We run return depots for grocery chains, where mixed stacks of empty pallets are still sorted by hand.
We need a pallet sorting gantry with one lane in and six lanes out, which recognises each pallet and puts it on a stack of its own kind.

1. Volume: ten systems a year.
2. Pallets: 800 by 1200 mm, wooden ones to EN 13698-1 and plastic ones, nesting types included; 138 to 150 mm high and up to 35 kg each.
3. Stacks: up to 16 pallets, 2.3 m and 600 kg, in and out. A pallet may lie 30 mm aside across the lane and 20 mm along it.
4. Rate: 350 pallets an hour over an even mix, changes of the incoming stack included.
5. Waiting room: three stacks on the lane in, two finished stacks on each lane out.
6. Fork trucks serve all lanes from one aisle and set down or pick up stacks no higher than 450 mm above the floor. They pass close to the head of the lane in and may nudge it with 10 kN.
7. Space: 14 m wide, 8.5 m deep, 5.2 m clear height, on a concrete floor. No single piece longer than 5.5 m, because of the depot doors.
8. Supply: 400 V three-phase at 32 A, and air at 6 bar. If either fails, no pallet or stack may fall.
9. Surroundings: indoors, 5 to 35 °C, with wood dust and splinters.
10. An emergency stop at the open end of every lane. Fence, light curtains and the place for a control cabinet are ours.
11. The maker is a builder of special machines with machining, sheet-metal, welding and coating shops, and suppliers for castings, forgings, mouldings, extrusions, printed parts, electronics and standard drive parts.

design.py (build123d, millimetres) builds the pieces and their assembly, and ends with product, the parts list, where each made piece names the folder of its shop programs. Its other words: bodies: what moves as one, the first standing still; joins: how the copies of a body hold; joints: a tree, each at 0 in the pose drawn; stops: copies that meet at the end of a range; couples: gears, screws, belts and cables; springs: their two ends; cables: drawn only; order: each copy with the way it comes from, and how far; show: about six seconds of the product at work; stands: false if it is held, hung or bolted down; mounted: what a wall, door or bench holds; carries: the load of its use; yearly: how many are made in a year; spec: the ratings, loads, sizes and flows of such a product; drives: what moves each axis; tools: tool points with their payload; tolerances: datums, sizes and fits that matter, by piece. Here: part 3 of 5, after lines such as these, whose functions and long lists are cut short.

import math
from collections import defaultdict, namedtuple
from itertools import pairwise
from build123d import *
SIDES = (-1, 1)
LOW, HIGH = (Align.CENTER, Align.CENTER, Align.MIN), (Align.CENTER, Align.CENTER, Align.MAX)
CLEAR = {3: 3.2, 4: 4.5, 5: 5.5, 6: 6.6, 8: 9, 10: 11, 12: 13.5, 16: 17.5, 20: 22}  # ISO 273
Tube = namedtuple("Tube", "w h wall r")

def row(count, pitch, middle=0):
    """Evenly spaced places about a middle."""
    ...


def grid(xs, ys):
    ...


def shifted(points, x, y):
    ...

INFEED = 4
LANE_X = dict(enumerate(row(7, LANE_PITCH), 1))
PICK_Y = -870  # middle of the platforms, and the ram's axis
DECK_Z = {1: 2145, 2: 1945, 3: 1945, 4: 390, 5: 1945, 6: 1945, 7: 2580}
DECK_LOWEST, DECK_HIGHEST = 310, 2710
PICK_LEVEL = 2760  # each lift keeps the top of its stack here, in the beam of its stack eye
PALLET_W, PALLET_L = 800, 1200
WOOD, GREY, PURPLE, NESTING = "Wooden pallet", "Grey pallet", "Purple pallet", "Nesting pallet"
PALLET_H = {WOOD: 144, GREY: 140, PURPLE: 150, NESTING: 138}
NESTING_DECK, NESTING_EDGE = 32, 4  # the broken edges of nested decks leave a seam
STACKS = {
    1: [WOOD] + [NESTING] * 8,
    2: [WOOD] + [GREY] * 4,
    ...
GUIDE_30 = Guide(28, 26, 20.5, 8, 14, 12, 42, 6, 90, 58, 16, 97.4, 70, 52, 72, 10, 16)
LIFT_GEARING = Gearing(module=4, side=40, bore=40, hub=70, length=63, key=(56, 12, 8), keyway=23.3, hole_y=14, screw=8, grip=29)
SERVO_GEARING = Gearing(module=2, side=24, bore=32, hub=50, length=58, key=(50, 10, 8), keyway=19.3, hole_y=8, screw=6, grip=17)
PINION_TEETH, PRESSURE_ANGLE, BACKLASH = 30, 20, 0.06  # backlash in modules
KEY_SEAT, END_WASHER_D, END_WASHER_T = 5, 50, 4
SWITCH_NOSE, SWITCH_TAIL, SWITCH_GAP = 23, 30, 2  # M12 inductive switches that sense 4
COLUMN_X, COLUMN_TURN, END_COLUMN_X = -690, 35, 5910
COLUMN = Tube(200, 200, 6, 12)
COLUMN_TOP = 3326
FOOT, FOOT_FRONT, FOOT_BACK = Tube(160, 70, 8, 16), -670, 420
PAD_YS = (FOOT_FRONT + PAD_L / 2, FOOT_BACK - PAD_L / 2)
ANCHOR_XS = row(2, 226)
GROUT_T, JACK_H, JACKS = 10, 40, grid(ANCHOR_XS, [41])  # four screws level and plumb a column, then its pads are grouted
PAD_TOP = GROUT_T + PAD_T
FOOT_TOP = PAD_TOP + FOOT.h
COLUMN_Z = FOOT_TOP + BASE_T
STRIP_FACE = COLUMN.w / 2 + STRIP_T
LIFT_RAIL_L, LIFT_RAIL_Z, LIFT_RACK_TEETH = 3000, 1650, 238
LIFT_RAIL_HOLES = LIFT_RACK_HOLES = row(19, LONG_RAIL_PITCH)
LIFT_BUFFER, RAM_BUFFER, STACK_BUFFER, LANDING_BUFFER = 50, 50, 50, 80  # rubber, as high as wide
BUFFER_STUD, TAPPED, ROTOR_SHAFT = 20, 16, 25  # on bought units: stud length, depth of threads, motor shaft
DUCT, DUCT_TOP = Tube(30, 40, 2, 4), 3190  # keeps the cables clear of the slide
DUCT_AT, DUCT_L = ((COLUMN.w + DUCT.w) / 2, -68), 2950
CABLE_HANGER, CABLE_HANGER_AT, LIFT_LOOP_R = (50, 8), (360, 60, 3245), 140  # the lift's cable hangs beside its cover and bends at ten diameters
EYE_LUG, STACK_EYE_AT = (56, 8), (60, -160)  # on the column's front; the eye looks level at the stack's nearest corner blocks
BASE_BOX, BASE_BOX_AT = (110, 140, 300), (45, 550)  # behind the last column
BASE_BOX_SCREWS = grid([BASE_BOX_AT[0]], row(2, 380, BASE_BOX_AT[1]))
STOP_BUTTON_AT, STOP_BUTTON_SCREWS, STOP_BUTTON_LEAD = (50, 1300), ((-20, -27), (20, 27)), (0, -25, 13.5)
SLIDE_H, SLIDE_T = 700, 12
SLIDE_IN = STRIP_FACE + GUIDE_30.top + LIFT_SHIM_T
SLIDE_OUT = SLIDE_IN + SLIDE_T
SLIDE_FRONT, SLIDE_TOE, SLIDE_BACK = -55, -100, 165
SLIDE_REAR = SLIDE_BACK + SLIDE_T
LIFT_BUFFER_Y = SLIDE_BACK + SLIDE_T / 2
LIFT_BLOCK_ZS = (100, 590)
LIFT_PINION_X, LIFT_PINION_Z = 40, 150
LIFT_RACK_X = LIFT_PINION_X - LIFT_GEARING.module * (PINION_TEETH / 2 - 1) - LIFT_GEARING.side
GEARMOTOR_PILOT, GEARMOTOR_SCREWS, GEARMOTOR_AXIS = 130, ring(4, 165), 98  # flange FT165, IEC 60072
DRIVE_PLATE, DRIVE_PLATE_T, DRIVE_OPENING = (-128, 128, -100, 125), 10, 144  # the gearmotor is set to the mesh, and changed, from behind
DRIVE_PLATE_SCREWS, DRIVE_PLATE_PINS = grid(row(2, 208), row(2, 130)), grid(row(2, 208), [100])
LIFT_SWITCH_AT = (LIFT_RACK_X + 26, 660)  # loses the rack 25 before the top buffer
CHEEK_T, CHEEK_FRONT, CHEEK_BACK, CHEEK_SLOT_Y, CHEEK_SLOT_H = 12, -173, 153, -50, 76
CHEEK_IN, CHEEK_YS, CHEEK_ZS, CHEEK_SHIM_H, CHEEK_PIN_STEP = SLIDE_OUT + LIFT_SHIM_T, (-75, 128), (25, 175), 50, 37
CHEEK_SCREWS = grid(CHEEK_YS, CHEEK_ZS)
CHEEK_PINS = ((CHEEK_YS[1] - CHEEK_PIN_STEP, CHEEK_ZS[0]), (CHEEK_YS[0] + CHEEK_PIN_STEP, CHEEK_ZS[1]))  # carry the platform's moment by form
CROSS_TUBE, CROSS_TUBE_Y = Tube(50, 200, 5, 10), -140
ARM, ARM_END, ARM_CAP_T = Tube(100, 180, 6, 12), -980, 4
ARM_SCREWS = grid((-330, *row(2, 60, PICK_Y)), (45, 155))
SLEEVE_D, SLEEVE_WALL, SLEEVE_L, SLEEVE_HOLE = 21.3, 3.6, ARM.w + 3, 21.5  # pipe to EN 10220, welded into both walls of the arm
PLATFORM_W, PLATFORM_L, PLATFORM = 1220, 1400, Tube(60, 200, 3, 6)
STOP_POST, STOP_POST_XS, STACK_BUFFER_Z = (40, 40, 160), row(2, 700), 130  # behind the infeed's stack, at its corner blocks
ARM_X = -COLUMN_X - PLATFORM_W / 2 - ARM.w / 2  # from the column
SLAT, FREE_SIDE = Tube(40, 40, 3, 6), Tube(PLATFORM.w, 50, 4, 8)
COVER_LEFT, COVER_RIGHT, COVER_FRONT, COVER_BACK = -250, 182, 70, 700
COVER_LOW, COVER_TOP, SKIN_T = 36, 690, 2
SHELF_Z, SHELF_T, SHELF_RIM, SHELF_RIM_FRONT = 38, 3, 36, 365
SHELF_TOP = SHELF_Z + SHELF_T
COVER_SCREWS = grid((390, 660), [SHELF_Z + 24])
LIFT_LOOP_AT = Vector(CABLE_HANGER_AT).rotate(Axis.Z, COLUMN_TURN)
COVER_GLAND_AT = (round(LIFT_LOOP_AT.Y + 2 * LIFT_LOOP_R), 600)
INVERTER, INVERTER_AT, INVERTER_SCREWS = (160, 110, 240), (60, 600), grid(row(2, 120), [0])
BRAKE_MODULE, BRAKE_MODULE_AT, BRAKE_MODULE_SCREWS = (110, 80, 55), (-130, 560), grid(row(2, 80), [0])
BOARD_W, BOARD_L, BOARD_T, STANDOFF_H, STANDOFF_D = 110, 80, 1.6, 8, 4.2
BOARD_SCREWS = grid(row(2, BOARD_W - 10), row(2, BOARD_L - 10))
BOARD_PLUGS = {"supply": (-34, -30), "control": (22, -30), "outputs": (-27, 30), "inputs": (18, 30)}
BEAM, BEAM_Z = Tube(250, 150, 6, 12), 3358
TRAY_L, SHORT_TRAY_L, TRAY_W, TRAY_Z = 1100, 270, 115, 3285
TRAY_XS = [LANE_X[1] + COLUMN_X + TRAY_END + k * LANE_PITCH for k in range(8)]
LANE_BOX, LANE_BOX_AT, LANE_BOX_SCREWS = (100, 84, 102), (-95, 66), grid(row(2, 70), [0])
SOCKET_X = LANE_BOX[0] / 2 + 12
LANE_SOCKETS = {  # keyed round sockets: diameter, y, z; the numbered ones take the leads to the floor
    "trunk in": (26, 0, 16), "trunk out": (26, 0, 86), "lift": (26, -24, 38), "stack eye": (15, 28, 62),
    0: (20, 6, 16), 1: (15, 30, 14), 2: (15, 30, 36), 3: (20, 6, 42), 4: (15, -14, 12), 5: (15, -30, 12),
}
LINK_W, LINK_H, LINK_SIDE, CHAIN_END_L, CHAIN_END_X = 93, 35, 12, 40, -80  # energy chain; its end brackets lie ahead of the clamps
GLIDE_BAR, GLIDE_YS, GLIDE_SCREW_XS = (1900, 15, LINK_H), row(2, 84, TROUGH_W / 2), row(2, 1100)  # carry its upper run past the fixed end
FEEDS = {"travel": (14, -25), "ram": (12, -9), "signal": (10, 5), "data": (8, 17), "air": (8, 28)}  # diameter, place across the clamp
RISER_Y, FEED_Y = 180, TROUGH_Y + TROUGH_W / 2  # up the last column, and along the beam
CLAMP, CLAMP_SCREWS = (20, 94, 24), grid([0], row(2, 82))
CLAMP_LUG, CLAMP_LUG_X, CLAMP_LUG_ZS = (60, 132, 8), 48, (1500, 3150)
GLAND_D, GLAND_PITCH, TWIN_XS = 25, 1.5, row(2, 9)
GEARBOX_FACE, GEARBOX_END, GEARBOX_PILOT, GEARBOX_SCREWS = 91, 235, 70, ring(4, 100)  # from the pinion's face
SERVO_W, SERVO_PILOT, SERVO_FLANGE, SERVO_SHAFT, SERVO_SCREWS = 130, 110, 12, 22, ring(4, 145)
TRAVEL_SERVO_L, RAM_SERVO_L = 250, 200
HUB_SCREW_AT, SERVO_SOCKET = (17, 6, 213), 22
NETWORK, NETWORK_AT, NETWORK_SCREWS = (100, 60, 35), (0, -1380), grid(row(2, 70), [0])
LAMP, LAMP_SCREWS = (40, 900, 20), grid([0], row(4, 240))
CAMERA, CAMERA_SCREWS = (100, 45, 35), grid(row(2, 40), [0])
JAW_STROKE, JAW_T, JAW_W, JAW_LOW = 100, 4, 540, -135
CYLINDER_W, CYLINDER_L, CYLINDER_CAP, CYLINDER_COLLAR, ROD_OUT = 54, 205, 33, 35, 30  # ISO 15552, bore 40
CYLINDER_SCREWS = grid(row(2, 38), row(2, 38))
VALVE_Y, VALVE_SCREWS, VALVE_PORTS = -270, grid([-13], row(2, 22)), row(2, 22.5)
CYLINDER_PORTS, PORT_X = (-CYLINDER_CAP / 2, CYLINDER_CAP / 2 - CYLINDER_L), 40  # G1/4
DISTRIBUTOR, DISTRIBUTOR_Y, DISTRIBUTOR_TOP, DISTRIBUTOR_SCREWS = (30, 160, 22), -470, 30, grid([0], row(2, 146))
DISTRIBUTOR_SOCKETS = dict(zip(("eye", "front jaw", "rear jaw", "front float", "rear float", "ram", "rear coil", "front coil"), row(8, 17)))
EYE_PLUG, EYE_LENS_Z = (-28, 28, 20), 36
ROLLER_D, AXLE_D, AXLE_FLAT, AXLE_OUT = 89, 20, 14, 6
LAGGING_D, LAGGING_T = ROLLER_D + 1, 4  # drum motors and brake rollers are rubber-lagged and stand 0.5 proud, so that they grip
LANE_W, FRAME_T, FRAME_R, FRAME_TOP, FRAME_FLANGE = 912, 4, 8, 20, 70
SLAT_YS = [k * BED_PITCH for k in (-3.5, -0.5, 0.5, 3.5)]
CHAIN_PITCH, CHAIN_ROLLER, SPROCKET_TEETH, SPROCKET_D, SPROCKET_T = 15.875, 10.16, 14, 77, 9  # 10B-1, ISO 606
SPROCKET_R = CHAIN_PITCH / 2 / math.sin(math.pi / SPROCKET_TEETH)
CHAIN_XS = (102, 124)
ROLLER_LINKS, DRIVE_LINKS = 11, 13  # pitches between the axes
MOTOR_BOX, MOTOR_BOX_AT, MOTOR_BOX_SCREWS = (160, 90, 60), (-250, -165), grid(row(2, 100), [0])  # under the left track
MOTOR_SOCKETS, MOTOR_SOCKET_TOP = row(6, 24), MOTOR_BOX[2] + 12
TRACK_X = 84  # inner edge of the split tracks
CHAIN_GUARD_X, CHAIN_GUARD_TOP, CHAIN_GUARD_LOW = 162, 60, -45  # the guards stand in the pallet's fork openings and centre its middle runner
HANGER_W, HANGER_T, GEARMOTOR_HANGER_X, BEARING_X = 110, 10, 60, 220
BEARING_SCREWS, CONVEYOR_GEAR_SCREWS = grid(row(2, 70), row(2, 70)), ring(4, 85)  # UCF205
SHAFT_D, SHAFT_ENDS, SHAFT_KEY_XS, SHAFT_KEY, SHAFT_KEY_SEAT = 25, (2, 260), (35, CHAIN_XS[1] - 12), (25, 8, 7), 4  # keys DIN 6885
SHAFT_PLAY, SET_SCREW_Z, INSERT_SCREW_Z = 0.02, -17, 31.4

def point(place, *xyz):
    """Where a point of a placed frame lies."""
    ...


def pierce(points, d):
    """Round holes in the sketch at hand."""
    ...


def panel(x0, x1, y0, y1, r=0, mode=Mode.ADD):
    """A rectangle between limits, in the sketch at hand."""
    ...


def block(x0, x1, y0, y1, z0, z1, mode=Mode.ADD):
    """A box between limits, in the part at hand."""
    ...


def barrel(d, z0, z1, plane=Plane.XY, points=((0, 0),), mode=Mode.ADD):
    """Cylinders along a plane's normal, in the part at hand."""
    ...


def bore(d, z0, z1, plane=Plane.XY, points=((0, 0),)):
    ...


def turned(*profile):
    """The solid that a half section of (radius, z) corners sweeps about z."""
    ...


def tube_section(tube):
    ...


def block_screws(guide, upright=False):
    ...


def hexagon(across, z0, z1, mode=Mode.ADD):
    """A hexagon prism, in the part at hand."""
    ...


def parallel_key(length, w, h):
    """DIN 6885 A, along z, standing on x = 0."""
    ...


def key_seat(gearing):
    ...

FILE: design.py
def shaft_end(gearing):
    """A gearbox's keyed and tapped shaft end, in the part at hand; z counts from the pinion's face."""
    r = gearing.bore / 2 - 0.01
    add(turned((5, 1), (r - 1, 1), (r, 2), (r, gearing.length), (0, gearing.length), (0, 25), (5, 25)))
    with Locations(key_seat(gearing)):
        add(parallel_key(*gearing.key), mode=Mode.SUBTRACT)


def finned_stator(d, z0, z1):
    """A motor's finned housing with the room for its rotor, along z."""
    with BuildPart() as stator:
        barrel(d, z0, z0 + 15)
        barrel(d - 24, z0, z1)
        with Locations((0, 0, z0)):
            with PolarLocations(d / 2 - 8, 20):
                Box(15, 4, z1 - z0, align=LOW)
        barrel(d, z1 - 50, z1)
        bore(d / 2 + 1, z0 + 30, z1 - 60)
        bore(ROTOR_SHAFT + 0.1, z0, z1)
    return stator.part


def make_lift_gearbox():
    """The gearmotor's parts stand about the motor's axis; z = 0 is the output's height."""
    with BuildPart() as case:
        with BuildSketch(Plane.XZ.offset(GEARMOTOR_AXIS - 15)):
            panel(-90, 90, -95, 115, 30)
        extrude(amount=-153)
        barrel(200, GEARMOTOR_AXIS - 15, GEARMOTOR_AXIS, Plane.XZ)
        barrel(GEARMOTOR_PILOT, GEARMOTOR_AXIS, GEARMOTOR_AXIS + 4, Plane.XZ)
        bore(80, GEARMOTOR_AXIS, GEARMOTOR_AXIS + 4, Plane.XZ)
        bore(160, -50, 60, Plane.XZ)  # oil room
        bore(45.1, -62, GEARMOTOR_AXIS + 4, Plane.XZ)
        bore(ROTOR_SHAFT + 0.1, 0, 115)
        bore(10, GEARMOTOR_AXIS - TAPPED, GEARMOTOR_AXIS, Plane.XZ, GEARMOTOR_SCREWS)
    return case.part


def make_lift_output_shaft():
    wheel = SLIDE_REAR + DRIVE_PLATE_T + GEARMOTOR_AXIS + ROTOR_SHAFT / 2 - STRIP_FACE - 0.5
    with BuildPart() as shaft:
        shaft_end(LIFT_GEARING)
        barrel(45, LIFT_GEARING.length, wheel + 48)
        barrel(150, wheel, wheel + 20)  # the gearing's teeth are left off
    return shaft.part


def make_lift_motor():
    with BuildPart() as motor:
        add(finned_stator(190, 115, 400))
        block(80, 140, -45, 45, 200, 300)  # terminal box
    return motor.part


def make_lift_rotor():
    with BuildPart() as rotor:
        barrel(ROTOR_SHAFT, 45, 480)
        barrel(95, 146, 339)
    return rotor.part


def make_lift_brake():
    with BuildPart() as brake:
        barrel(148, 400, 455)
        chamfer(brake.edges().sort_by(Axis.Z)[-1], 5)
        bore(ROTOR_SHAFT + 0.1, 400, 455)
    return brake.part


def make_lift_encoder():
    with BuildPart() as encoder:
        barrel(58, 455, 500)
        bore(ROTOR_SHAFT + 0.1, 455, 481)
    return encoder.part


def make_planetary_gearbox():
    """The servo drives' parts stand along z, from the pinion's face."""
    with BuildPart() as case:
        barrel(GEARBOX_PILOT, SERVO_GEARING.length + 1, GEARBOX_FACE)
        barrel(115, GEARBOX_FACE, 190)
        with BuildSketch(Plane.XY.offset(190)):
            RectangleRounded(SERVO_W, SERVO_W, 10)
        extrude(amount=GEARBOX_END - 190)
        bore(40.1, SERVO_GEARING.length, 125)
        bore(92, 124, 170)
        bore(45.1, 170, GEARBOX_END)
        bore(60, 192, GEARBOX_END)
        bore(12, -SERVO_W, 0, Plane.XZ, [HUB_SCREW_AT[::2]])
        bore(SERVO_PILOT + 0.05, GEARBOX_END - 5, GEARBOX_END)
        bore(8, GEARBOX_FACE, GEARBOX_FACE + TAPPED, points=GEARBOX_SCREWS)
        bore(8, GEARBOX_END - TAPPED, GEARBOX_END, points=SERVO_SCREWS)
    return case.part


def make_planet_carrier():
    with BuildPart() as carrier:
        shaft_end(SERVO_GEARING)
        barrel(40, SERVO_GEARING.length, 125)
        barrel(90, 125, 165)  # planets and teeth are left off
        bore(19, 134, 165)
    return carrier.part


def make_sun_shaft():
    with BuildPart() as sun:
        barrel(18, 135, 172)
        barrel(45, 172, 195)
        barrel(50, 195, 226)  # clamping hub
        bore(SERVO_SHAFT, 183, 226)
        block(0, 25, -1, 1, 198, 226, Mode.SUBTRACT)
        block(0, 25, -25, 25, 198, 200, Mode.SUBTRACT)
        bore(5, 0, 25, Plane.XZ, [HUB_SCREW_AT[::2]])
        bore(CLEAR[5], -25, 0, Plane.XZ, [HUB_SCREW_AT[::2]])
        bore(9, -25, -HUB_SCREW_AT[1], Plane.XZ, [HUB_SCREW_AT[::2]])
    return sun.part


def servo(length):
    end = GEARBOX_END + length
    with BuildPart() as motor:
        with BuildSketch(Plane.XY.offset(GEARBOX_END)):
            RectangleRounded(SERVO_W, SERVO_W, 10)
            pierce(SERVO_SCREWS, CLEAR[8])
        extrude(amount=SERVO_FLANGE)
        with BuildSketch(Plane.XY.offset(GEARBOX_END)) as stator:
            Rectangle(SERVO_W, SERVO_W)
            chamfer(stator.vertices(), 40)
        extrude(amount=length - 70)
        barrel(116, end - 70, end - 30)  # holding brake
        barrel(84, end - 30, end)  # multiturn encoder
        barrel(26, end, end + SERVO_SOCKET)  # keyed M23 hybrid socket
        barrel(SERVO_PILOT, GEARBOX_END - 4, GEARBOX_END)
        bore(SERVO_SHAFT + 0.1, GEARBOX_END - 4, end - 14)
        bore(71, GEARBOX_END + 24, end - 79)
    return motor.part


def servo_rotor(length):
    with BuildPart() as rotor:
        barrel(SERVO_SHAFT, 185, GEARBOX_END + length - 15)
        barrel(70, GEARBOX_END + 25, GEARBOX_END + length - 80)
    return rotor.part


def make_travel_servo():
    return servo(TRAVEL_SERVO_L)


def make_ram_servo():
    return servo(RAM_SERVO_L)


def make_travel_rotor():
    return servo_rotor(TRAVEL_SERVO_L)


def make_ram_rotor():
    return servo_rotor(RAM_SERVO_L)


def make_infeed_gearmotor():
    """The hollow shaft lies along x, the motor points to -y."""
    with BuildPart() as case:
        with BuildSketch(Plane.YZ):
            panel(-125, 70, -70, 70, 20)
        extrude(amount=GEARMOTOR_HANGER_X, both=True)
        with Locations(Plane.XZ):
            add(finned_stator(145, 125, 400))
        block(-40, 40, -290, -200, 55, 110)  # terminal box
        bore(112, -40, 40, Plane.YZ)
        bore(38.1, -GEARMOTOR_HANGER_X, GEARMOTOR_HANGER_X, Plane.YZ)
        bore(ROTOR_SHAFT + 0.1, 0, 125, Plane.XZ)
        bore(8, GEARMOTOR_HANGER_X - TAPPED, GEARMOTOR_HANGER_X, Plane.YZ, CONVEYOR_GEAR_SCREWS)
    return case.part


def keyed_bore(z0, z1):
    """The bore and keyway for a half shaft, in the part at hand."""
    bore(SHAFT_D, z0, z1)
    block(0, SHAFT_D / 2 + 3.3, *row(2, SHAFT_KEY[1]), z0, z1, Mode.SUBTRACT)


def make_infeed_hollow_shaft():
    with BuildPart() as shaft:
        barrel(38, -GEARMOTOR_HANGER_X, GEARMOTOR_HANGER_X)
        barrel(105, ROTOR_SHAFT / 2 + 0.5, 39.5)
        keyed_bore(-GEARMOTOR_HANGER_X, GEARMOTOR_HANGER_X)
    return shaft.part


def make_infeed_rotor():
    with BuildPart() as rotor:
        barrel(ROTOR_SHAFT, 30, 395)
        barrel(72.5, 156, 339)
    return rotor.part


def make_bearing_housing():
    with BuildPart() as housing:
        with BuildSketch():
            RectangleRounded(95, 95, 12.5)
            pierce(BEARING_SCREWS, 12)
        extrude(amount=14)
        add(turned((0, 14), (33.5, 14), (31, 27), (0, 27)))
        bore(33.8, 0, 27)
    return housing.part


def make_bearing_inner_ring():
    with BuildPart() as inner:
        barrel(33.7, 1.7, 35.8)
        bore(SHAFT_D, 0, 36)
        bore(6, 0, SHAFT_D, Plane.YZ, [(0, INSERT_SCREW_Z)])
    return inner.part


def sprocket_outline():
    """Teeth for the 10B chain; a seat lies on +x."""
    seat = 0.51 * CHAIN_ROLLER
    with BuildSketch() as outline:
        Circle(SPROCKET_D / 2)
        with PolarLocations(SPROCKET_R, SPROCKET_TEETH):
            Circle(seat, mode=Mode.SUBTRACT)
            Polygon((-2.2, -4.6), (4, -7.8), (4, 7.8), (-2.2, 4.6), align=None, mode=Mode.SUBTRACT)
    return outline.sketch


def make_drive_sprocket():
    with BuildPart() as sprocket:
        extrude(sprocket_outline(), SPROCKET_T / 2, both=True)
        barrel(50, -26, 0)
        keyed_bore(-26, SPROCKET_T)
        bore(6, 0, 25, Plane.YZ, [(0, SET_SCREW_Z)])
    return sprocket.part


def chain(pitches, half_step):
    # A loop round sprockets at x = 0 and so many pitches on; its side plates are drawn as bands
    span, step = pitches * CHAIN_PITCH, 360 / SPROCKET_TEETH
    wrap = [Vector(0, SPROCKET_R).rotate(Axis.Z, (k - half_step / 2) * step) for k in range(SPROCKET_TEETH // 2 + 1 + half_step)]
    run = [wrap[0] + Vector(k * CHAIN_PITCH, 0) for k in range(1, pitches - half_step)]
    pins = [(p.X, p.Y) for p in wrap + run] + [(span - p.X, -p.Y) for p in wrap + run]
    with BuildPart() as loop:
        with BuildSketch(Plane.XY.offset(4.8), Plane.XY.offset(-8.3)):
            with Locations((span / 2, 0)):
                SlotCenterToCenter(span, 2 * SPROCKET_R + 14.7)
                SlotCenterToCenter(span, 2 * SPROCKET_R - 14.7, mode=Mode.SUBTRACT)
        extrude(amount=3.5)
        barrel(CHAIN_ROLLER, -4.8, 4.8, points=pins)
    return loop.part


def make_roller_chain():
    return chain(ROLLER_LINKS, False)


def make_drive_chain():
    return chain(DRIVE_LINKS, True)


# ---------------------------------------------------------------- bought pieces: rollers, along z from the middle of the lane


def axle(start):
    with BuildPart() as part:
        barrel(AXLE_D, start + FRAME_T + 0.5, LANE_W / 2 - FRAME_T - 0.5)
        for z0, z1 in ((start - AXLE_OUT, start + FRAME_T + 0.5), (LANE_W / 2 - FRAME_T - 0.5, LANE_W / 2 + AXLE_OUT)):
            block(*row(2, AXLE_D), *row(2, AXLE_FLAT), z0, z1)  # flats that lie in the frame's slots
    return part.part


def shell(start, d=ROLLER_D, sprockets=False):
    """The tube with a sealed bearing in each end; sprockets sit on the hub at its start."""
    r, hub, a, b = d / 2, AXLE_D / 2 + 0.05, start + FRAME_T + 1, LANE_W / 2 - FRAME_T - 1
    near, far = (CHAIN_GUARD_X if sprockets else a) + 3, b - 3
    with BuildPart() as part:
        add(turned((hub, a), (24, a), (24, near), (r, near), (r, far), (24, far), (24, b), (hub, b),
                   (hub, far - 20), (r - 3, far - 20), (r - 3, near + 20), (hub, near + 20)))
        for z in CHAIN_XS if sprockets else ():
            extrude(Plane.XY.offset(z) * sprocket_outline(), SPROCKET_T / 2, both=True)
            bore(2 * hub, a, near)
    return part.part


def make_lagging():
    ends = row(2, LANE_W - 2 * FRAME_T - 8)
    with BuildPart() as lagging:
        barrel(LAGGING_D, *ends)
        bore(LAGGING_D - 2 * LAGGING_T, *ends)
    return lagging.part


def make_roller_axle():
    return axle(-LANE_W / 2)


def make_roller():
    return shell(-LANE_W / 2)


def make_brake_roller_axle():
    with BuildPart() as part:
        add(make_roller_axle())
        barrel(74, 220, 400)  # planetary stage and centrifugal shoes
    return part.part


def make_drum_motor_stator():
    with BuildPart() as part:
        add(make_roller_axle())
        barrel(74, -100, 400)  # motor, brake and planetary gearing
    return part.part


def make_brake_roller():
    return shell(-LANE_W / 2, LAGGING_D - 2 * LAGGING_T)


def make_drum_motor_shell():
    return make_brake_roller()


def make_short_roller_axle():
    return axle(TRACK_X)


def make_short_roller():
    return shell(TRACK_X, sprockets=True)

# ---------------------------------------------------------------- bought pieces: air and electrics


def make_cylinder_body():
    """The front face is z = 0 and the rod points to +z; the push-in fittings point to +x."""
    with BuildPart() as body:
        for z in (-CYLINDER_CAP, -CYLINDER_L):
            with BuildSketch(Plane.XY.offset(z)):
                RectangleRounded(CYLINDER_W, CYLINDER_W, 5)
            extrude(amount=CYLINDER_CAP)
        with BuildSketch(Plane.XY.offset(-CYLINDER_CAP)):
            RectangleRounded(CYLINDER_W - 3, CYLINDER_W - 3, 6)
            with PolarLocations(CYLINDER_W / 2 - 1.5, 4):
                Rectangle(6, 5.2, mode=Mode.SUBTRACT)  # sensor slots
        extrude(amount=2 * CYLINDER_CAP - CYLINDER_L)
        barrel(CYLINDER_COLLAR, 0, 21.3)
        barrel(14, 20, PORT_X, Plane.YZ, grid([0], CYLINDER_PORTS))
        bore(40, CYLINDER_CAP - CYLINDER_L, -CYLINDER_CAP)
        bore(16.2, -CYLINDER_CAP, ROD_OUT)
        bore(6, -TAPPED, 0, points=CYLINDER_SCREWS)
    return body.part


def make_cylinder_rod():
    shoulder = ROD_OUT + JAW_STROKE
    with BuildPart() as rod:
        barrel(39.8, CYLINDER_CAP - CYLINDER_L + JAW_STROKE, -CYLINDER_CAP)
        barrel(16, -CYLINDER_CAP, shoulder)
        barrel(12, shoulder, shoulder + 24)
    return rod.part


def make_valve():
    with BuildPart() as valve:
        block(-17.5, 17.5, -47.5, 47.5, 0, 22)
        for s in SIDES:
            block(-14.5, 14.5, s * 47.5, s * 84.5, 0, 22)  # coils
        barrel(18, 17.5, PORT_X, Plane.YZ, grid(VALVE_PORTS, [11]))
        barrel(14, -PORT_X, -17.5, Plane.YZ, [(0, 11)])
        barrel(10, -30, -17.5, Plane.YZ, grid(row(2, 39), [11]))  # silencers
        bore(4.3, 0, 22, points=VALVE_SCREWS)
    return valve.part


def gland(d, xs):
    # Body, seal and dome nut are drawn as one, as tightened
    with BuildPart() as part:
        add(turned((0, -9), (GLAND_D / 2, -9), (GLAND_D / 2, 0), (14.4, 0), (14.4, 22), (10, 30), (0, 30)))
        hexagon(30, 1, 7)
        hexagon(30, 8, 19)
        bore(d + 0.4, -9, 30, points=grid(xs, [0]))
    return part.part


def make_cable_gland():
    return gland(14, [0])


def make_twin_gland():
    return gland(8, TWIN_XS)


def make_gland_nut():
    with BuildPart() as nut:
        hexagon(32, 0, 6)
        bore(GLAND_D, 0, 6)
    return nut.part


def make_duct_bush():
    with BuildPart() as bush:
        extrude(tube_section(Tube(DUCT.w - 2 * DUCT.wall, DUCT.h - 2 * DUCT.wall, 1.5, DUCT.r - DUCT.wall)), -12)
        extrude(tube_section(DUCT._replace(wall=DUCT.wall + 1.5)), 3)
    return bush.part


def make_cable_clamp():
    # The two halves are drawn as one, as tightened
    with BuildPart() as clamp:
        Box(*CLAMP, align=LOW)
        for d, y in FEEDS.values():
            bore(d + 0.4, -CLAMP[0], CLAMP[0], Plane.YZ, [(y, CLAMP[2] / 2)])
        bore(CLEAR[5], 0, CLAMP[2], points=CLAMP_SCREWS)
    return clamp.part


def make_chain_end():
    """An end bracket of the energy chain, which leaves it toward -x."""
    with BuildPart() as end:
        block(-CHAIN_END_L, 10, *row(2, LINK_W), 0, LINK_H)
        block(-CHAIN_END_L, 10, *row(2, LINK_W - 2 * LINK_SIDE), 3, LINK_H, Mode.SUBTRACT)
        block(-10, 10, *row(2, LINK_W), CLAMP[2], LINK_H, Mode.SUBTRACT)
        bore(CLEAR[5], 0, LINK_H, points=CLAMP_SCREWS)
    return end.part


def make_glide_bar():
    return housed_unit(GLIDE_BAR, grid(GLIDE_SCREW_XS, [0]), 5)


def make_gripper_distributor():
    with BuildPart() as box:
        with BuildSketch():
            RectangleRounded(*DISTRIBUTOR[:2], 5)
            pierce(DISTRIBUTOR_SCREWS, CLEAR[4])
        extrude(amount=DISTRIBUTOR[2])
        barrel(14, 0, DISTRIBUTOR_TOP, points=grid([0], DISTRIBUTOR_SOCKETS.values()))
    return box.part


def make_limit_switch():
    with BuildPart() as switch:
        barrel(12, -SWITCH_NOSE, SWITCH_TAIL)
        hexagon(17, 0, 4)
    return switch.part


def make_photo_eye():
    """Stands on its folded bracket and looks toward +x."""
    with BuildPart() as eye:
        block(-20, 20, -14, 40, 0, 2)
        block(-20, 20, 16, 18, 2, 50)
        with BuildSketch(Plane.XZ.offset(-18)):
            panel(-20, 20, 8, 50, 3)
        extrude(amount=-20)
        barrel(13, 20, 22, Plane.YZ, [(EYE_PLUG[1], EYE_LENS_Z)])
        barrel(9, EYE_PLUG[0], -20, Plane.YZ, [EYE_PLUG[1:]])
        bore(CLEAR[6], 0, 2)
    return eye.part


def make_camera():
    """Screwed on by its back, z = 0."""
    h, lenses = CAMERA[2], grid(row(2, 54), [0])
    with BuildPart() as camera:
        add(housed_unit(CAMERA, CAMERA_SCREWS, 5))
        barrel(30, h, h + 4, points=lenses)
        bore(24, h + 2, h + 4, points=lenses)
    return camera.part


def housed_unit(size, screws, thread):
    with BuildPart() as unit:
        with BuildSketch():
            RectangleRounded(*size[:2], 5)
        extrude(amount=size[2])
        bore(thread, 0, TAPPED, points=screws)
    return unit.part


def make_light_bar():
    return housed_unit(LAMP, LAMP_SCREWS, 5)


def make_network_switch():
    return housed_unit(NETWORK, NETWORK_SCREWS, 5)


def make_lane_box():
    with BuildPart() as box:
        add(housed_unit(LANE_BOX, LANE_BOX_SCREWS, 5))
        for name, (d, *at) in LANE_SOCKETS.items():
            s = -1 if name == "trunk in" else 1
            barrel(d, s * (LANE_BOX[0] / 2 - 5), s * SOCKET_X, Plane.YZ, [tuple(at)])
    return box.part


def make_motor_distributor():
    with BuildPart() as box:
        add(housed_unit(MOTOR_BOX, MOTOR_BOX_SCREWS, 5))
        barrel(20, MOTOR_BOX[2], MOTOR_SOCKET_TOP, points=grid(MOTOR_SOCKETS, [0]))
    return box.part


def make_safe_brake_module():
    return housed_unit(BRAKE_MODULE, BRAKE_MODULE_SCREWS, 5)


def make_lift_inverter():
    w, length, h = INVERTER
    with BuildPart() as inverter:
        add(housed_unit(INVERTER, INVERTER_SCREWS, 6))
        with Locations(*[(x, length / 2, 0) for x in row(9, 16)]):  # heat sink
            Box(10, 50, h, align=LOW, mode=Mode.SUBTRACT)
    return inverter.part


def make_connector_box():
    """Its back is y = 0; the cabinet's cables and the air plug into the heavy connector underneath."""
    w, depth, h = BASE_BOX
    with BuildPart() as box:
        with BuildSketch(Plane.XZ):
            RectangleRounded(w, h, 8)
        extrude(amount=-depth)
        block(-20, 20, 0, 2, *row(2, h + 104))
        block(-22, 22, 40, depth - 10, -h / 2 - 30, 0)
        bore(CLEAR[6], -2, 0, Plane.XZ, shifted(BASE_BOX_SCREWS, -BASE_BOX_AT[0], -BASE_BOX_AT[1]))
    return box.part


def make_stop_station_base():
    with BuildPart() as base:
        with BuildSketch():
            RectangleRounded(68, 68, 5)
            pierce(STOP_BUTTON_SCREWS, CLEAR[4])
        extrude(amount=27)
        block(*row(2, 63), *row(2, 63), 2.5, 27, Mode.SUBTRACT)
        block(*row(2, 20), *row(2, 2 * STOP_BUTTON_LEAD[1]), 2.5, 26)  # the two contact blocks with their terminals
        bore(8, 30, 34, Plane.XZ, [STOP_BUTTON_LEAD[::2]])
    return base.part


def make_stop_station_lid():
    with BuildPart() as lid:
        with BuildSketch(Plane.XY.offset(27)):
            RectangleRounded(68, 68, 5)
        extrude(amount=26)
        barrel(29.5, 53, 64)
        bore(18.1, 50, 64)
    return lid.part


def make_stop_button():
    return turned((0, 55), (9, 55), (9, 73), (20, 73), (20, 84), (12, 92), (0, 92))


# ---------------------------------------------------------------- the work: pallets


def make_wooden_pallet():
    board, wide, narrow, top = 22, 145, 100, PALLET_H[WOOD]
    with BuildPart() as pallet:
        for x, w in zip(row(3, (PALLET_W - narrow) / 2), (narrow, wide, narrow)):
            block(*row(2, w, x), *row(2, PALLET_L), 0, board)
            for y in row(3, (PALLET_L - wide) / 2):
                block(*row(2, w, x), *row(2, wide, y), board, top - 2 * board)
        for y in row(3, (PALLET_L - wide) / 2):
            block(*row(2, PALLET_W), *row(2, wide, y), top - 2 * board, top - board)
        for x, w in zip(row(5, (PALLET_W - wide) / 4), (wide, narrow, wide, narrow, wide)):
            block(*row(2, w, x), *row(2, PALLET_L), top - board, top)
    return pallet.part


def runner_pallet(height, deck, leg):
    with BuildPart() as pallet:
        with BuildSketch(Plane.XY.offset(height)):
            Rectangle(PALLET_W, PALLET_L)
            with Locations(*grid(row(2, 340), row(4, 270))):
                Rectangle(110, 170, mode=Mode.SUBTRACT)
        extrude(amount=-deck)
        for x in row(3, (PALLET_W - leg) / 2):
            block(*row(2, leg, x), *row(2, PALLET_L), 0, 20)
            for y in row(3, (PALLET_L - 170) / 2):
                block(*row(2, leg, x), *row(2, 170, y), 20, height - deck)
    return pallet.part


def make_grey_pallet():
    return runner_pallet(PALLET_H[GREY], 36, 115)


def make_purple_pallet():
    return runner_pallet(PALLET_H[PURPLE], 44, 105)


def make_nesting_pallet():
    top = PALLET_H[NESTING]
    with BuildPart() as pallet:
        block(*row(2, PALLET_W), *row(2, PALLET_L), top - NESTING_DECK, top)
        chamfer(pallet.edges().filter_by(Plane.XY), NESTING_EDGE)
        for wall, mode in ((0, Mode.ADD), (4, Mode.SUBTRACT)):  # nine hollow feet
            with BuildSketch(Plane.XY.offset(top)):
                with Locations(*grid(row(3, 320), row(3, 490))):
                    Rectangle(150 - 2 * wall, 210 - 2 * wall)
            extrude(amount=wall - top, taper=8, mode=mode)
    return pallet.part


# ---------------------------------------------------------------- layout and order of assembly

UP, DOWN, LEFT, RIGHT, FRONT, BACK = (0, 0, 1), (0, 0, -1), (-1, 0, 0), (1, 0, 0), (0, -1, 0), (0, 1, 0)
PLACES, BODIES = defaultdict(list), defaultdict(list, frame=[])
JOINS, JOINTS, STOPS, COUPLES, DRIVES, TOOLS, SPRINGS, CARRIES, MOUNTED, ORDER, CABLES = ([] for _ in range(11))


def numbers(vector):
    return [round(v, 5) for v in vector]


def facing(origin, z, x=None):
    return Plane(origin, x_dir=x, z_dir=z).location


def at_x(x, points):
    return [(x, y, z) for y, z in points]


def at_y(y, points):
    return [(x, y, z) for x, z in points]


def at_z(z, points):
    return [(x, y, z) for x, y in points]


def join(copies, others, how):
    JOINS.extend([a, b, how] for a in copies for b in others)


class Bench:
    """Where pieces are put together: a frame of reference, the body that they belong to, and the steps so far."""

    def __init__(self, frame=Location(), body="frame", steps=None):
        self.frame, self.body, self.steps = frame, body, [] if steps is None else steps

    def on(self, place=Location(), body=None):
        """The same work, seen from a place on it."""
        return Bench(self.frame * place, body or self.body, self.steps)

    def aside(self):
        """A fresh bench for a group that is built first."""
        return Bench(self.frame, self.body)

    def spot(self, xyz):
        return numbers(point(self.frame, *xyz))

    def way(self, xyz):
        return numbers(point(self.frame, *xyz) - self.frame.position)

    def copy(self, piece, place=Location(), body=None):
        PLACES[piece].append(self.frame * (place if isinstance(place, Location) else Pos(place)))
        name = f"{piece}-{len(PLACES[piece])}"
        BODIES[body or self.body].append(name)
        return name

    def put(self, names, way=UP, travel=60, path=None):
        motion = {"path": [self.way(move) for move in path]} if path else {"from": self.way(way), "travel": travel}
        self.steps.append({"put": names, **(motion if self.steps else {})})
        return names

    def fit(self, piece, places=(Location(),), way=UP, travel=60, weld=(), path=None):
        names = self.put([self.copy(piece, place) for place in places], way, travel, path)
        join(names, weld, "weld")  # MAG on steel, TIG on aluminium; a weldment's seams and cut edges are dressed by hand before it is coated
        return names

    def screw(self, piece, way, points, travel=32):
        return self.fit(piece, [facing(p, way) for p in points], way, travel)

    def take(self, name, group, way=UP, travel=100, path=None):
        ORDER.append({"group": name, "steps": group.steps})
        self.put(["@" + name], way, travel, path)

    def joint(self, name, kind, axis, at=(0, 0, 0), **more):
        JOINTS.append({"name": name, "type": kind, "on": self.body, "moves": name, "at": self.spot(at), "axis": self.way(axis), **more})


SITE = Bench(steps=ORDER)


def cable(d, finish, *legs):
    """A cable along the corners of its legs, each a bench with points on it; it bends at 3.3 diameters, or at a point's fourth number."""
    corners = [(bench.body, point(bench.frame, *p[:3]), p[3] if len(p) > 3 else 3.3 * d) for bench, *points in legs for p in map(tuple, points)]
    ways = [(b[1] - a[1]).normalized() for a, b in pairwise(corners)]
    through = [(*corners[0][:2], ways[0])]
    for (body, p, r), (before, after) in zip(corners[1:], pairwise(ways)):
        reach = r * math.tan(math.radians(before.get_angle(after)) / 2)
        if reach > 1 and (p - before * reach - through[-1][1]).length > 1:
            through.append((body, p - before * reach, before))
        through.append((body, p + after * reach, after))
    through.append((*corners[-1][:2], ways[-1]))
    CABLES.append({"d": d, "finish": finish, "through": [[body, [round(v, 1) for v in p], [round(v, 3) for v in w]] for body, p, w in through]})


def plug(name, *above):
    """A board's socket, and the points above it that its lead comes through."""
    return [(*BOARD_PLUGS[name], z) for z in (*above, BOARD_T + 8)]


def lane_socket(n, name, *ahead):
    """The first leg of a lead from a lane box: the socket, and the points so far straight ahead of it."""
    box = SITE.on(Pos(TRAY_XS[n - 1] + LANE_BOX_AT[0], BEAM.w / 2 + LANE_BOX_AT[1], TRAY_Z + SKIN_T))
    s = -1 if name == "trunk in" else 1
    return box, *[(s * (SOCKET_X + x), *LANE_SOCKETS[name][1:]) for x in (0, *ahead)]


def fit_clamp(bench, sheet=(), piece="Cable clamp"):
    """A strain relief or chain end whose cables run along x; in sheet its screws take clinch nuts."""
    if sheet:
        join(bench.screw("Clinch nut", DOWN, at_z(-SKIN_T, CLAMP_SCREWS)), sheet, "press")
    bench.fit(piece, travel=30)
    bench.screw("Cap screw M5x30", UP, at_z(CLAMP[2], CLAMP_SCREWS))


def fit_chain_end(bench, sheet=()):
    fit_clamp(bench.on(Pos(CHAIN_END_X, 0, 0)), sheet, "Chain end")
    fit_clamp(bench, sheet)


def fit_stop_station(station, name):
    station.fit("Stop station base")
    station.screw("Cap screw M4x8", UP, at_z(2.5, STOP_BUTTON_SCREWS))
    station.put([station.copy("Stop station lid"), station.copy("Stop button", body=name)])
    station.joint(name, "slide", DOWN, range=[0, 5])


def stop(joint, at, pair):
    STOPS.append({"joint": joint, "at": at, "between": pair})


def screw_rail(bench, guide, holes, screw):
    bench.screw(screw, UP, at_z(guide.h - guide.sink, grid(holes, [0])))


def fit_long_rail(bench, use, guide, holes, places, body, aside):
    """A size 30 rail with its blocks, which are pushed aside for the screws under them."""
    blocks = [bench.copy(f"{use} block", (x, 0, 0), body) for x in places]
    bench.put([bench.copy(f"{use} rail"), *blocks])
    covered = [hole for hole in holes if any(abs(hole - x) < guide.length / 2 + guide.head for x in places)]
    screw_rail(bench, guide, [hole for hole in holes if hole not in covered], "Cap screw M8x25")
    if covered:
        screw_rail(bench, guide, covered, "Cap screw M8x25")
        bench.steps[-1]["aside"] = dict.fromkeys(blocks, bench.way((math.copysign(aside, -places[0]), 0, 0)))


def fit_rack(bench, piece, gearing, holes):
    names = bench.fit(piece)
    bench.screw(f"Cap screw M{gearing.screw}x{40 if gearing is LIFT_GEARING else 25}", UP, at_z(gearing.grip, grid(holes, [gearing.hole_y])))
    return names[0], bench.frame


def mesh_output(bench, axis, gearing, rack, piece):
    """Turns a drive's output so that its pinion meshes with the rack; gives the bench of that output."""
    radius = gearing.module * PINION_TEETH / 2
    along, across, _ = (rack[1].inverse() * bench.frame).position
    place = bench.frame.inverse() * rack[1] * Pos(along, across, 1) * Rot(0, 0, -90 - math.degrees(along / radius))
    output = bench.on(place, f"{axis} pinion")
    bench.on(place).joint(output.body, "hinge", UP)
    return output, output.copy(piece)


def key_pinion(output, axis, gearing, kind, rack, sense):
    output.fit(f"{kind} key", [key_seat(gearing)], path=[(12, 0, 0), (0, 0, -gearing.length)])
    wheel = output.fit(f"{kind} pinion", way=DOWN)
    output.fit("End washer", way=DOWN, travel=20)
    output.screw("Hex bolt M10x25", DOWN, [(0, 0, -END_WASHER_T)])  # with threadlocker, as every screw on a moving body
    COUPLES.append({"follows": output.body, "drive": axis, "ratio": sense * math.degrees(2 / gearing.module / PINION_TEETH), "between": wheel + [rack[0]]})


def gear_rotor(bench, rotor, output, ratio, pair):
    bench.joint(rotor, "hinge", UP)
    COUPLES.append({"follows": rotor, "drive": output, "ratio": ratio, "between": pair, "unit": True})


def fit_board(bench, sheet):
    """The interface board on four standoffs; the bench's origin lies on the far face of the sheet."""
    join(bench.fit("Standoff", at_z(0, BOARD_SCREWS), DOWN, 15), sheet, "press")
    board = bench.on(Pos(0, 0, STANDOFF_H))
    board.fit("Interface board", travel=20)
    board.screw("Button screw M3x6", UP, at_z(BOARD_T, BOARD_SCREWS))
    return board


def weld_column(bench, piece, turn):
    foot = bench.fit("Foot", [(0, 0, PAD_TOP + FOOT.h / 2)])
    pads = bench.fit("Floor pad", at_z(GROUT_T, grid([0], PAD_YS)), DOWN, weld=foot)
    base = bench.fit("Base plate", [(0, 0, FOOT_TOP)], weld=foot)
    column = bench.fit(piece, [(0, 0, COLUMN_Z)], weld=base)
    bench.fit("Column cap", [Pos(0, 0, COLUMN_TOP) * Rot(0, 0, -turn)], weld=column)
    return column, pads


def stand_column(site, name, bench, pads):
    """The column is levelled and plumbed on its screws, anchored and grouted."""
    MOUNTED.extend(bench.fit("Levelling screw", at_z(0, [p for y in PAD_YS for p in shifted(JACKS, 0, y)]), DOWN))
    site.take(name, bench)
    MOUNTED.extend(site.screw("Floor anchor", UP, at_z(PAD_TOP, grid(ANCHOR_XS, PAD_YS))))
    beds = [site.copy("Grout bed", (0, y, 0)) for y in PAD_YS]
    site.steps.append({"put": beds, "in_place": "poured"})
    JOINS.extend([bed, pad, "glue"] for bed, pad in zip(beds, pads))
    MOUNTED.extend(beds)


def build_end_column():
    site = SITE.on(Pos(END_COLUMN_X, 0, 0))
    bench = site.aside()
    column, pads = weld_column(bench, "End column", 0)
    lugs = [bench.on(facing((CLAMP_LUG_X, RISER_Y, z), RIGHT, DOWN)) for z in CLAMP_LUG_ZS]
    for lug in lugs:
        lug.fit("Clamp lug", way=BACK, weld=column)
    for lug in lugs:
        fit_clamp(lug)
    bench.fit("Connector box", at_y(COLUMN.h / 2, [BASE_BOX_AT]), BACK)
    bench.screw("Button screw M6x10", BACK, at_y(COLUMN.h / 2 + 2, BASE_BOX_SCREWS))
    station = bench.on(facing((COLUMN.w / 2, *STOP_BUTTON_AT), RIGHT, BACK))
    fit_stop_station(station, "stop button")
    stand_column(site, "end column", bench, pads)
    x, z = BASE_BOX_AT[0] + BASE_BOX[0] / 2, BASE_BOX_AT[1]
    cable(7, SIGNAL, (station, STOP_BUTTON_LEAD, (0, -300, STOP_BUTTON_LEAD[2])), (site, (x + 40, STOP_BUTTON_AT[0], z), (x + 40, 170, z), (x, 170, z)))


def build_lift(n):
    axis, deck = f"lift {n}", DECK_Z[n]
    square = SITE.on(Pos(LANE_X[n] + COLUMN_X, 0, 0))
    site = square.on(Rot(0, 0, COLUMN_TURN))

    bench = site.aside()
    column, pads = weld_column(bench, "Lift column", COLUMN_TURN)
    seats = [bench.on(facing((s * STRIP_FACE, 0, LIFT_RAIL_Z), (s, 0, 0), UP)) for s in SIDES]
    rack_seat = bench.on(facing((LIFT_RACK_X, STRIP_FACE, LIFT_RAIL_Z), BACK, UP))
    for seat in seats:
        seat.fit("Column shoulder", [Rot(0, 0, turn) for turn in (0, 180)], weld=seat.fit("Column strip", weld=column))
    rack_seat.fit("Rack strip", [(0, LIFT_GEARING.hole_y, 0)], weld=column)
    lug_z = DECK_HIGHEST - PLATFORM.h + SLIDE_H + LIFT_BUFFER
    bench.fit("Buffer lug", [(0, COLUMN.h / 2, lug_z)], BACK, weld=column)
    duct = bench.fit("Long duct", [(*DUCT_AT, DUCT_TOP)], RIGHT, weld=column)
    bench.fit("Cable hanger", [CABLE_HANGER_AT], RIGHT, weld=column)
    eye_at = (*STACK_EYE_AT, PICK_LEVEL + EYE_LENS_Z)
    bench.fit("Eye lug", [facing(eye_at, UP, FRONT)], FRONT, weld=column)
    for z, way in ((DUCT_TOP, UP), (DUCT_TOP - DUCT_L, DOWN)):
        join(bench.fit("Duct bush", [facing((*DUCT_AT, z), way, RIGHT)], way, 20), duct, "press")
    bench.screw("Cable gland", DOWN, [CABLE_HANGER_AT])
    eye = fit_eye(bench.on(facing(eye_at, DOWN, FRONT)))
    for seat in seats:
        fit_long_rail(seat, "Lift", GUIDE_30, LIFT_RAIL_HOLES, [deck - PLATFORM.h + z - LIFT_RAIL_Z for z in LIFT_BLOCK_ZS], axis, aside=160)
    rack = fit_rack(rack_seat, "Lift rack", LIFT_GEARING, LIFT_RACK_HOLES)
    buffers = bench.screw("Lift buffer", UP, [(0, LIFT_BUFFER_Y, FOOT_TOP)]) + bench.screw("Lift buffer", DOWN, [(0, LIFT_BUFFER_Y, lug_z)])
    stand_column(site, f"column {n}", bench, pads)

    moving = site.on(Pos(0, 0, deck - PLATFORM.h), axis)
    slide = moving.aside()
    box = slide.on(Rot(0, 0, -COLUMN_TURN))
    back = slide.fit("Slide back", [(0, SLIDE_BACK, 0)])
    sides = slide.fit("Slide side", [(x, 0, 0) for x in row(2, SLIDE_IN + SLIDE_OUT)], FRONT, weld=back)
    shelf = slide.fit("Drive shelf", [Rot(0, 0, -COLUMN_TURN)], BACK, weld=back)
    for x, way in ((COVER_LEFT + SKIN_T + SHELF_T, RIGHT), (COVER_RIGHT - SKIN_T - SHELF_T, LEFT)):
        join(box.screw("Clinch nut", way, at_x(x, COVER_SCREWS)), shelf, "press")
    drive = slide.on(Pos(LIFT_PINION_X, SLIDE_REAR + DRIVE_PLATE_T + GEARMOTOR_AXIS, LIFT_PINION_Z))
    unit = drive.aside()
    output, shaft = mesh_output(unit, axis, LIFT_GEARING, rack, "Lift output shaft")
    motor, rotor = unit.copy("Lift motor"), unit.copy("Lift rotor", body=f"{axis} rotor")
    unit.put([unit.copy("Lift gearbox"), shaft, motor, rotor, unit.copy("Lift brake"), unit.copy("Lift encoder")])
    unit.fit("Drive plate", [(0, -GEARMOTOR_AXIS, 0)], FRONT, 90)
    unit.screw("Cap screw M10x25", FRONT, at_y(-GEARMOTOR_AXIS - DRIVE_PLATE_T, GEARMOTOR_SCREWS))
    key_pinion(output, axis, LIFT_GEARING, "Lift", rack, -1)
    gear_rotor(unit, f"{axis} rotor", output.body, 37, [rotor, shaft])
    drive.take(f"lift drive {n}", unit, path=[(0, 77, 0), (0, 0, SLIDE_H)])
    drive.screw("Cap screw M10x25", BACK, at_y(-GEARMOTOR_AXIS, DRIVE_PLATE_SCREWS))
    join(slide.screw("Shear pin", BACK, at_y(SLIDE_BACK, shifted(DRIVE_PLATE_PINS, LIFT_PINION_X, LIFT_PINION_Z))), back, "press")
    slide.screw("Limit switch", BACK, at_y(SLIDE_REAR, [LIFT_SWITCH_AT]))
    module = box.on(Pos(*BRAKE_MODULE_AT, SHELF_TOP))
    module.fit("Safe brake module")
    module.screw("Button screw M5x10", DOWN, at_z(-SHELF_T, BRAKE_MODULE_SCREWS))
    inverter = box.on(Pos(*INVERTER_AT, SHELF_TOP))
    inverter.fit("Lift inverter")
    inverter.screw("Button screw M6x10", DOWN, at_z(-SHELF_T, INVERTER_SCREWS))
    moving.take(f"slide {n}", slide, BACK, 400)
    for s in SIDES:
        moving.fit("Lift shim", [facing((s * SLIDE_IN, 0, z), (-s, 0, 0), UP) for z in LIFT_BLOCK_ZS], FRONT, 160)
        moving.screw("Cap screw M10x25", (s, 0, 0), at_x(s * SLIDE_OUT, [p for z in LIFT_BLOCK_ZS for p in shifted(block_screws(GUIDE_30, upright=True), 0, z)]))

    arm = moving.aside()
    cross = arm.fit("Arm cross tube", [(0, CROSS_TUBE_Y, PLATFORM.h / 2)])
    for s in SIDES:
        arm.fit("Arm cheek", [(s * (CHEEK_IN + CHEEK_T / 2), 0, 0)], (s, 0, 0), weld=cross)
    along = arm.on(Rot(0, 0, -COLUMN_TURN) * Pos(ARM_X, 0, PLATFORM.h / 2))
    beam = along.fit("Lift arm", way=FRONT, weld=cross)
    along.fit("Arm cap", [(0, ARM_END, 0)], FRONT, weld=beam)
    along.fit("Arm sleeve", [facing(p, LEFT) for p in at_x(ARM.w / 2, shifted(ARM_SCREWS, 0, -PLATFORM.h / 2))], LEFT, 110, weld=beam)
    moving.take(f"arm {n}", arm, FRONT, 400)
    for s, side in zip(SIDES, sides):
        gap = s * (SLIDE_OUT + CHEEK_IN) / 2
        moving.fit("Cheek shim", [(gap, 0, 0)], DOWN)
        moving.fit("Cheek shim", [Pos(gap, sum(CHEEK_YS), sum(CHEEK_ZS)) * Rot(180, 0, 0)])
        moving.screw("Cap screw M12x25", (s, 0, 0), at_x(s * (CHEEK_IN + CHEEK_T), CHEEK_SCREWS))
        join(moving.screw("Shear pin", (s, 0, 0), at_x(s * SLIDE_IN, CHEEK_PINS)), [side], "press")

    build_lift_bed(n)
    level = moving.on(Rot(0, 0, -COLUMN_TURN))
    frame = level.on(Pos(-COLUMN_X, PICK_Y, PLATFORM.h / 2)).aside()
    x, y = (PLATFORM_W - PLATFORM.w) / 2, (PLATFORM_L - PLATFORM.w) / 2
    near = frame.fit("Platform arm side", [(-x, 0, 0)])
    frame.fit("Platform boss", [facing(p, LEFT) for p in at_x(-PLATFORM_W / 2, shifted(ARM_SCREWS, -PICK_Y, -PLATFORM.h / 2))], LEFT, 70, weld=near)
    slats = frame.fit("Platform slat", at_z((PLATFORM.h - SLAT.h) / 2, grid([0], SLAT_YS)), RIGHT, weld=near)
    far = frame.fit("Platform free side", [(x, 0, (PLATFORM.h - FREE_SIDE.h) / 2)], RIGHT, weld=slats)
    for s in SIDES:
        end = frame.fit("Platform end", [Pos(0, s * y, 0) * Rot(90 - 90 * s, 0, -90)], (0, s, 0), weld=near + far)
        frame.fit("Platform cap", [Pos(PLATFORM_W / 2, s * y, 0) * Rot(0, 0, -90)], RIGHT, weld=end)
    if n == INFEED:
        y = PALLET_L / 2 + STACK_BUFFER
        frame.fit("Stop post", at_z(PLATFORM.h / 2, grid(STOP_POST_XS, [y + STOP_POST[1] / 2])), weld=end)
        frame.screw("Stack buffer", FRONT, at_y(y, grid(STOP_POST_XS, [PLATFORM.h / 2 + STACK_BUFFER_Z])))
    level.take(f"platform {n}", frame, travel=250)
    level.screw("Cap screw M12x120", LEFT, at_x(ARM_X + ARM.w / 2 - SLEEVE_L, ARM_SCREWS), travel=125)

    cover = level.aside()
    cover.fit("Lift cover top", weld=cover.fit("Lift cover wall"))
    cover.screw("Cable gland", RIGHT, at_x(COVER_RIGHT, [COVER_GLAND_AT]))
    cover.screw("Gland nut", LEFT, at_x(COVER_RIGHT - SKIN_T, [COVER_GLAND_AT]))
    level.take(f"lift cover {n}", cover, BACK, 700)
    level.screw("Button screw M5x10", LEFT, at_x(COVER_LEFT, COVER_SCREWS))
    level.screw("Button screw M5x10", RIGHT, at_x(COVER_RIGHT, COVER_SCREWS))

    ends = [DECK_LOWEST - deck, DECK_HIGHEST - deck]
    site.joint(axis, "slide", UP, (0, 0, deck), range=ends)
    for end, buffer in zip(ends, buffers):
        stop(axis, end, back + [buffer])
    DRIVES.append({"joint": axis, "by": [motor, rotor], "rated": 8700, "peak": 15600, "speed": 243, "brake": True})  # 14.7 N m x 37 x 0.96 on a radius of 60
    TOOLS.append({"on": slats[1], "at": [LANE_X[n], PICK_Y, deck], "payload_kg": 600})
    if not STACKS[n]:
        CARRIES.append({"on": slats, "newtons": 5900})

    (x, y, _), (gland_y, gland_z) = LIFT_LOOP_AT, COVER_GLAND_AT
    top, lid, loop, source = INVERTER[2], BRAKE_MODULE[2], 450 + (deck - DECK_LOWEST) / 2, TRAY_Z + SKIN_T + LANE_SOCKETS["lift"][2]
    cable(14, POWER, lane_socket(n, "lift", 125), (square, (x, y, source), (x, y, loop, LIFT_LOOP_R), (x, gland_y, loop, LIFT_LOOP_R)),
          (level, (x, gland_y, gland_z), (INVERTER_AT[0] + 50, gland_y, gland_z)), (inverter, (50, -20, top + 60), (50, -20, top)))
    cable(12, POWER, (inverter, (10, -20, top), (10, -20, 360)), (drive, (110, 130, 250), (110, 45, 250)))
    cable(6, SIGNAL, (inverter, (-20, -20, top), (-20, -20, 599)), (drive, (60, 60, 490), (20, 20, 490)))
    cable(7, SIGNAL, (inverter, (-65, 0, top), (-65, 0, top + 50)), (module, (30, 0, top + 50), (30, 0, lid)))
    cable(6, SIGNAL, (drive, (52, 52, 430), (110, 110, 430)), (module, (-30, 0, 539), (-30, 0, lid)))
    cable(5, SIGNAL, (moving, *at_y(SLIDE_REAR + SWITCH_TAIL, [LIFT_SWITCH_AT]), *at_y(SLIDE_REAR + 200, [LIFT_SWITCH_AT])), (inverter, (-45, 0, 619), (-45, 0, top)))
    back_off, (_, beside, under), high = STACK_EYE_AT[1] + COLUMN.h / 2 + 10, EYE_PLUG, eye_at[2] - TRAY_Z
    cable(5, SIGNAL, lane_socket(n, "stack eye", 330), (eye, *at_x(back_off, ((-90, high), (65, high), (65, under), (beside, under))), EYE_PLUG))
